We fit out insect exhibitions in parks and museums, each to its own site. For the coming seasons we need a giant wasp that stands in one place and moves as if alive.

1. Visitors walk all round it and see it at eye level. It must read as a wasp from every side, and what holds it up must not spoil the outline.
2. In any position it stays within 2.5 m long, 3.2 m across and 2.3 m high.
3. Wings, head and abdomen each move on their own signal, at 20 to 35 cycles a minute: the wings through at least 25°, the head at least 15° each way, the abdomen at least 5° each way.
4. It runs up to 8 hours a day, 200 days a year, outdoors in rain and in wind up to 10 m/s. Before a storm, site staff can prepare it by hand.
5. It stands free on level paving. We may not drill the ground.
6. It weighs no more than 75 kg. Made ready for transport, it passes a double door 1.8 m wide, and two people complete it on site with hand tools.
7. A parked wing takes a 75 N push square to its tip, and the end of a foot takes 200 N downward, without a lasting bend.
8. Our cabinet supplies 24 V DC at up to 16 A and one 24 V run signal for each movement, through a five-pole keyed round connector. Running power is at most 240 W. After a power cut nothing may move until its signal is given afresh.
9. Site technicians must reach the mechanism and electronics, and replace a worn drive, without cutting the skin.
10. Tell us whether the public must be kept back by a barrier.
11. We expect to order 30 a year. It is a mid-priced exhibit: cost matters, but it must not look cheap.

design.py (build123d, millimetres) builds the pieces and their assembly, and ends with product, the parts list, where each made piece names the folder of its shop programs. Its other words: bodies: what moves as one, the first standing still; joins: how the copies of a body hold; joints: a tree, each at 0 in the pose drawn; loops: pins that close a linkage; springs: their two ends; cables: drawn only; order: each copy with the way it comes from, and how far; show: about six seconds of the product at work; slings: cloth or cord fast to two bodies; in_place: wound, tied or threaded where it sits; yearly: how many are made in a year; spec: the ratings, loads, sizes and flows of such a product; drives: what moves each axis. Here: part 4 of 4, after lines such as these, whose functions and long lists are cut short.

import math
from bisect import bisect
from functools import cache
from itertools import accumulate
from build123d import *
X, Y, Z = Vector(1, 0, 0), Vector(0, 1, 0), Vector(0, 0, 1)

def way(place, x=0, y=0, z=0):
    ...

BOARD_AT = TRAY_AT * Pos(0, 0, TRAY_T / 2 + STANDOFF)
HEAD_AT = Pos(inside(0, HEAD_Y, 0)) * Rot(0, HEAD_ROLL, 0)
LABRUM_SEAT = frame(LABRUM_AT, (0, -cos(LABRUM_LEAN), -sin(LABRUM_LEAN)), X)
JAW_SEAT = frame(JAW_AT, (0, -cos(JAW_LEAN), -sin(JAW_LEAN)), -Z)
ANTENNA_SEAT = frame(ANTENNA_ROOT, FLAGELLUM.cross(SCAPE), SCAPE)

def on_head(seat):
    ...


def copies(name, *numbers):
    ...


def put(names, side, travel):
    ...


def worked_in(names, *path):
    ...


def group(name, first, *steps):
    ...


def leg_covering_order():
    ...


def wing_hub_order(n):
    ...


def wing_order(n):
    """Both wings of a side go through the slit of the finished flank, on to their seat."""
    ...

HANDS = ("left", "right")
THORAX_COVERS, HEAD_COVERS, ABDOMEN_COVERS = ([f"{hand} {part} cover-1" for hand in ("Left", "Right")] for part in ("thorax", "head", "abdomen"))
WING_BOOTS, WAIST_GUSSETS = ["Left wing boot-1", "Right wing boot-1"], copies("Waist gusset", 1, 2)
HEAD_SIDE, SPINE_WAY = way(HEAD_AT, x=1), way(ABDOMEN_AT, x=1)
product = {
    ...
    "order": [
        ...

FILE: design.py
        put(copies("Small motor screw", 4, 5, 6), -X, 60),
        put("Crank pin-2", X, 90),
        *wing_hub_order(1),
        *wing_hub_order(2),
        worked_in("Balance spring-1", Z * 22, Y * 150),
        put(copies("Standoff", 1, 2, 3, 4), way(BOARD_AT, z=1), 15),
        group("board", "Junction board-1", *(put([f"{kind} terminal header-{n}", f"{kind} terminal plug-{n}"], way(BOARD_AT, z=1), 10) for kind, n in (("Supply", 1), ("Motor", 1), ("Motor", 2), ("Motor", 3)))),
        put("@board", way(BOARD_AT, z=1), 8),
        put(copies("Board screw", 1, 2), way(BOARD_AT, z=1), 15),
        worked_in("Board hood-1", way(BOARD_AT, z=10), Z * 30),
        put(copies("Hood screw", 1, 2), way(BOARD_AT, z=1), 30),
        put(["Clip band-1", "Clip liner-1"], -X, 20),
        put("Clip washer-1", -X, 20),
        put("Clip screw-1", -X, 20),
        {"put": copies("Cable tie", 1, 2), "in_place": "tied"},
        put("Supply plug-1", Z, 20),
        *leg_covering_order(),
        *(put(name, X * s, 180) for row in (ABDOMEN_COVERS, copies("Waist boot half", 1, 2), THORAX_COVERS, copies("Neck collar half", 1, 2)) for name, s in zip(row, (1, -1))),
        group("belly", "Belly panel-1", put(copies("Hatch sleeve", 4, 5, 6), Z, 15)),
        put("@belly", -Z, 80),
        put(copies("Hatch washer", 4, 5, 6), -Z, 60),
        put(copies("Hatch screw", 4, 5, 6), -Z, 70),
        *wing_order(1),
        *wing_order(2),
        group("hatch", "Back hatch-1", *(put(boot, X * s, 40) for boot, s in zip(WING_BOOTS, (1, -1))), put(copies("Hatch sleeve", 1, 2, 3), -Z, 15)),
        put("@hatch", Z, 100),
        put(copies("Hatch washer", 1, 2, 3), Z, 50),
        put(copies("Hatch screw", 1, 2, 3), Z, 60),
        *(put(name, HEAD_SIDE * s, 120) for name, s in zip(HEAD_COVERS, (1, -1))),
        *(put(f"{name}-{n}", HEAD_SIDE * s, 60) for name in ("Eye", "Eye bezel") for n, s in ((1, 1), (2, -1))),
        put("Labrum-1", way(HEAD_AT * LABRUM_SEAT, z=1), 40),
        put(copies("Mandible", 1, 2), way(HEAD_AT * JAW_SEAT, x=1), 50),
        *(step for n, seat in enumerate(on_head(ANTENNA_SEAT), 1) for step in (group(f"antenna {n}", f"Antenna wire-{n}", put(f"Antenna-{n}", way(seat, x=1), 50)), put(f"@antenna {n}", way(seat, x=1), 50))),
    ],
    "show": [
        {"move": {"head crank": 180, "waist crank": 180}, "seconds": 1, "steady": True},
        {"move": {"head crank": 1044, "waist crank": 1044, "wing crank": 720}, "seconds": 4.8, "steady": True},
        {"move": {"head crank": 1080, "waist crank": 1080}, "seconds": 0.2, "steady": True},
    ],
    # Its rated load is a wind of 10 m/s: 22 N on a forewing, 17 N m at its hinge.
    # For a storm and for transport the wings are unscrewed at their roots. The figure stands behind a barrier that keeps visitors out of the wings' sweep, and beyond arm's reach of them.
    "spec": {
        "grams": 63000,
        "volts": 24,
        "watts": 240,
        "work": [{"drive": "wing crank", "by": "motor", "out": "left wings", "travel": 27, "newtons": 17000, "rated": 15000}],
        "loads": [{"joint": f"{hand} wings", "newton_metres": 17} for hand in HANDS],
    },
}
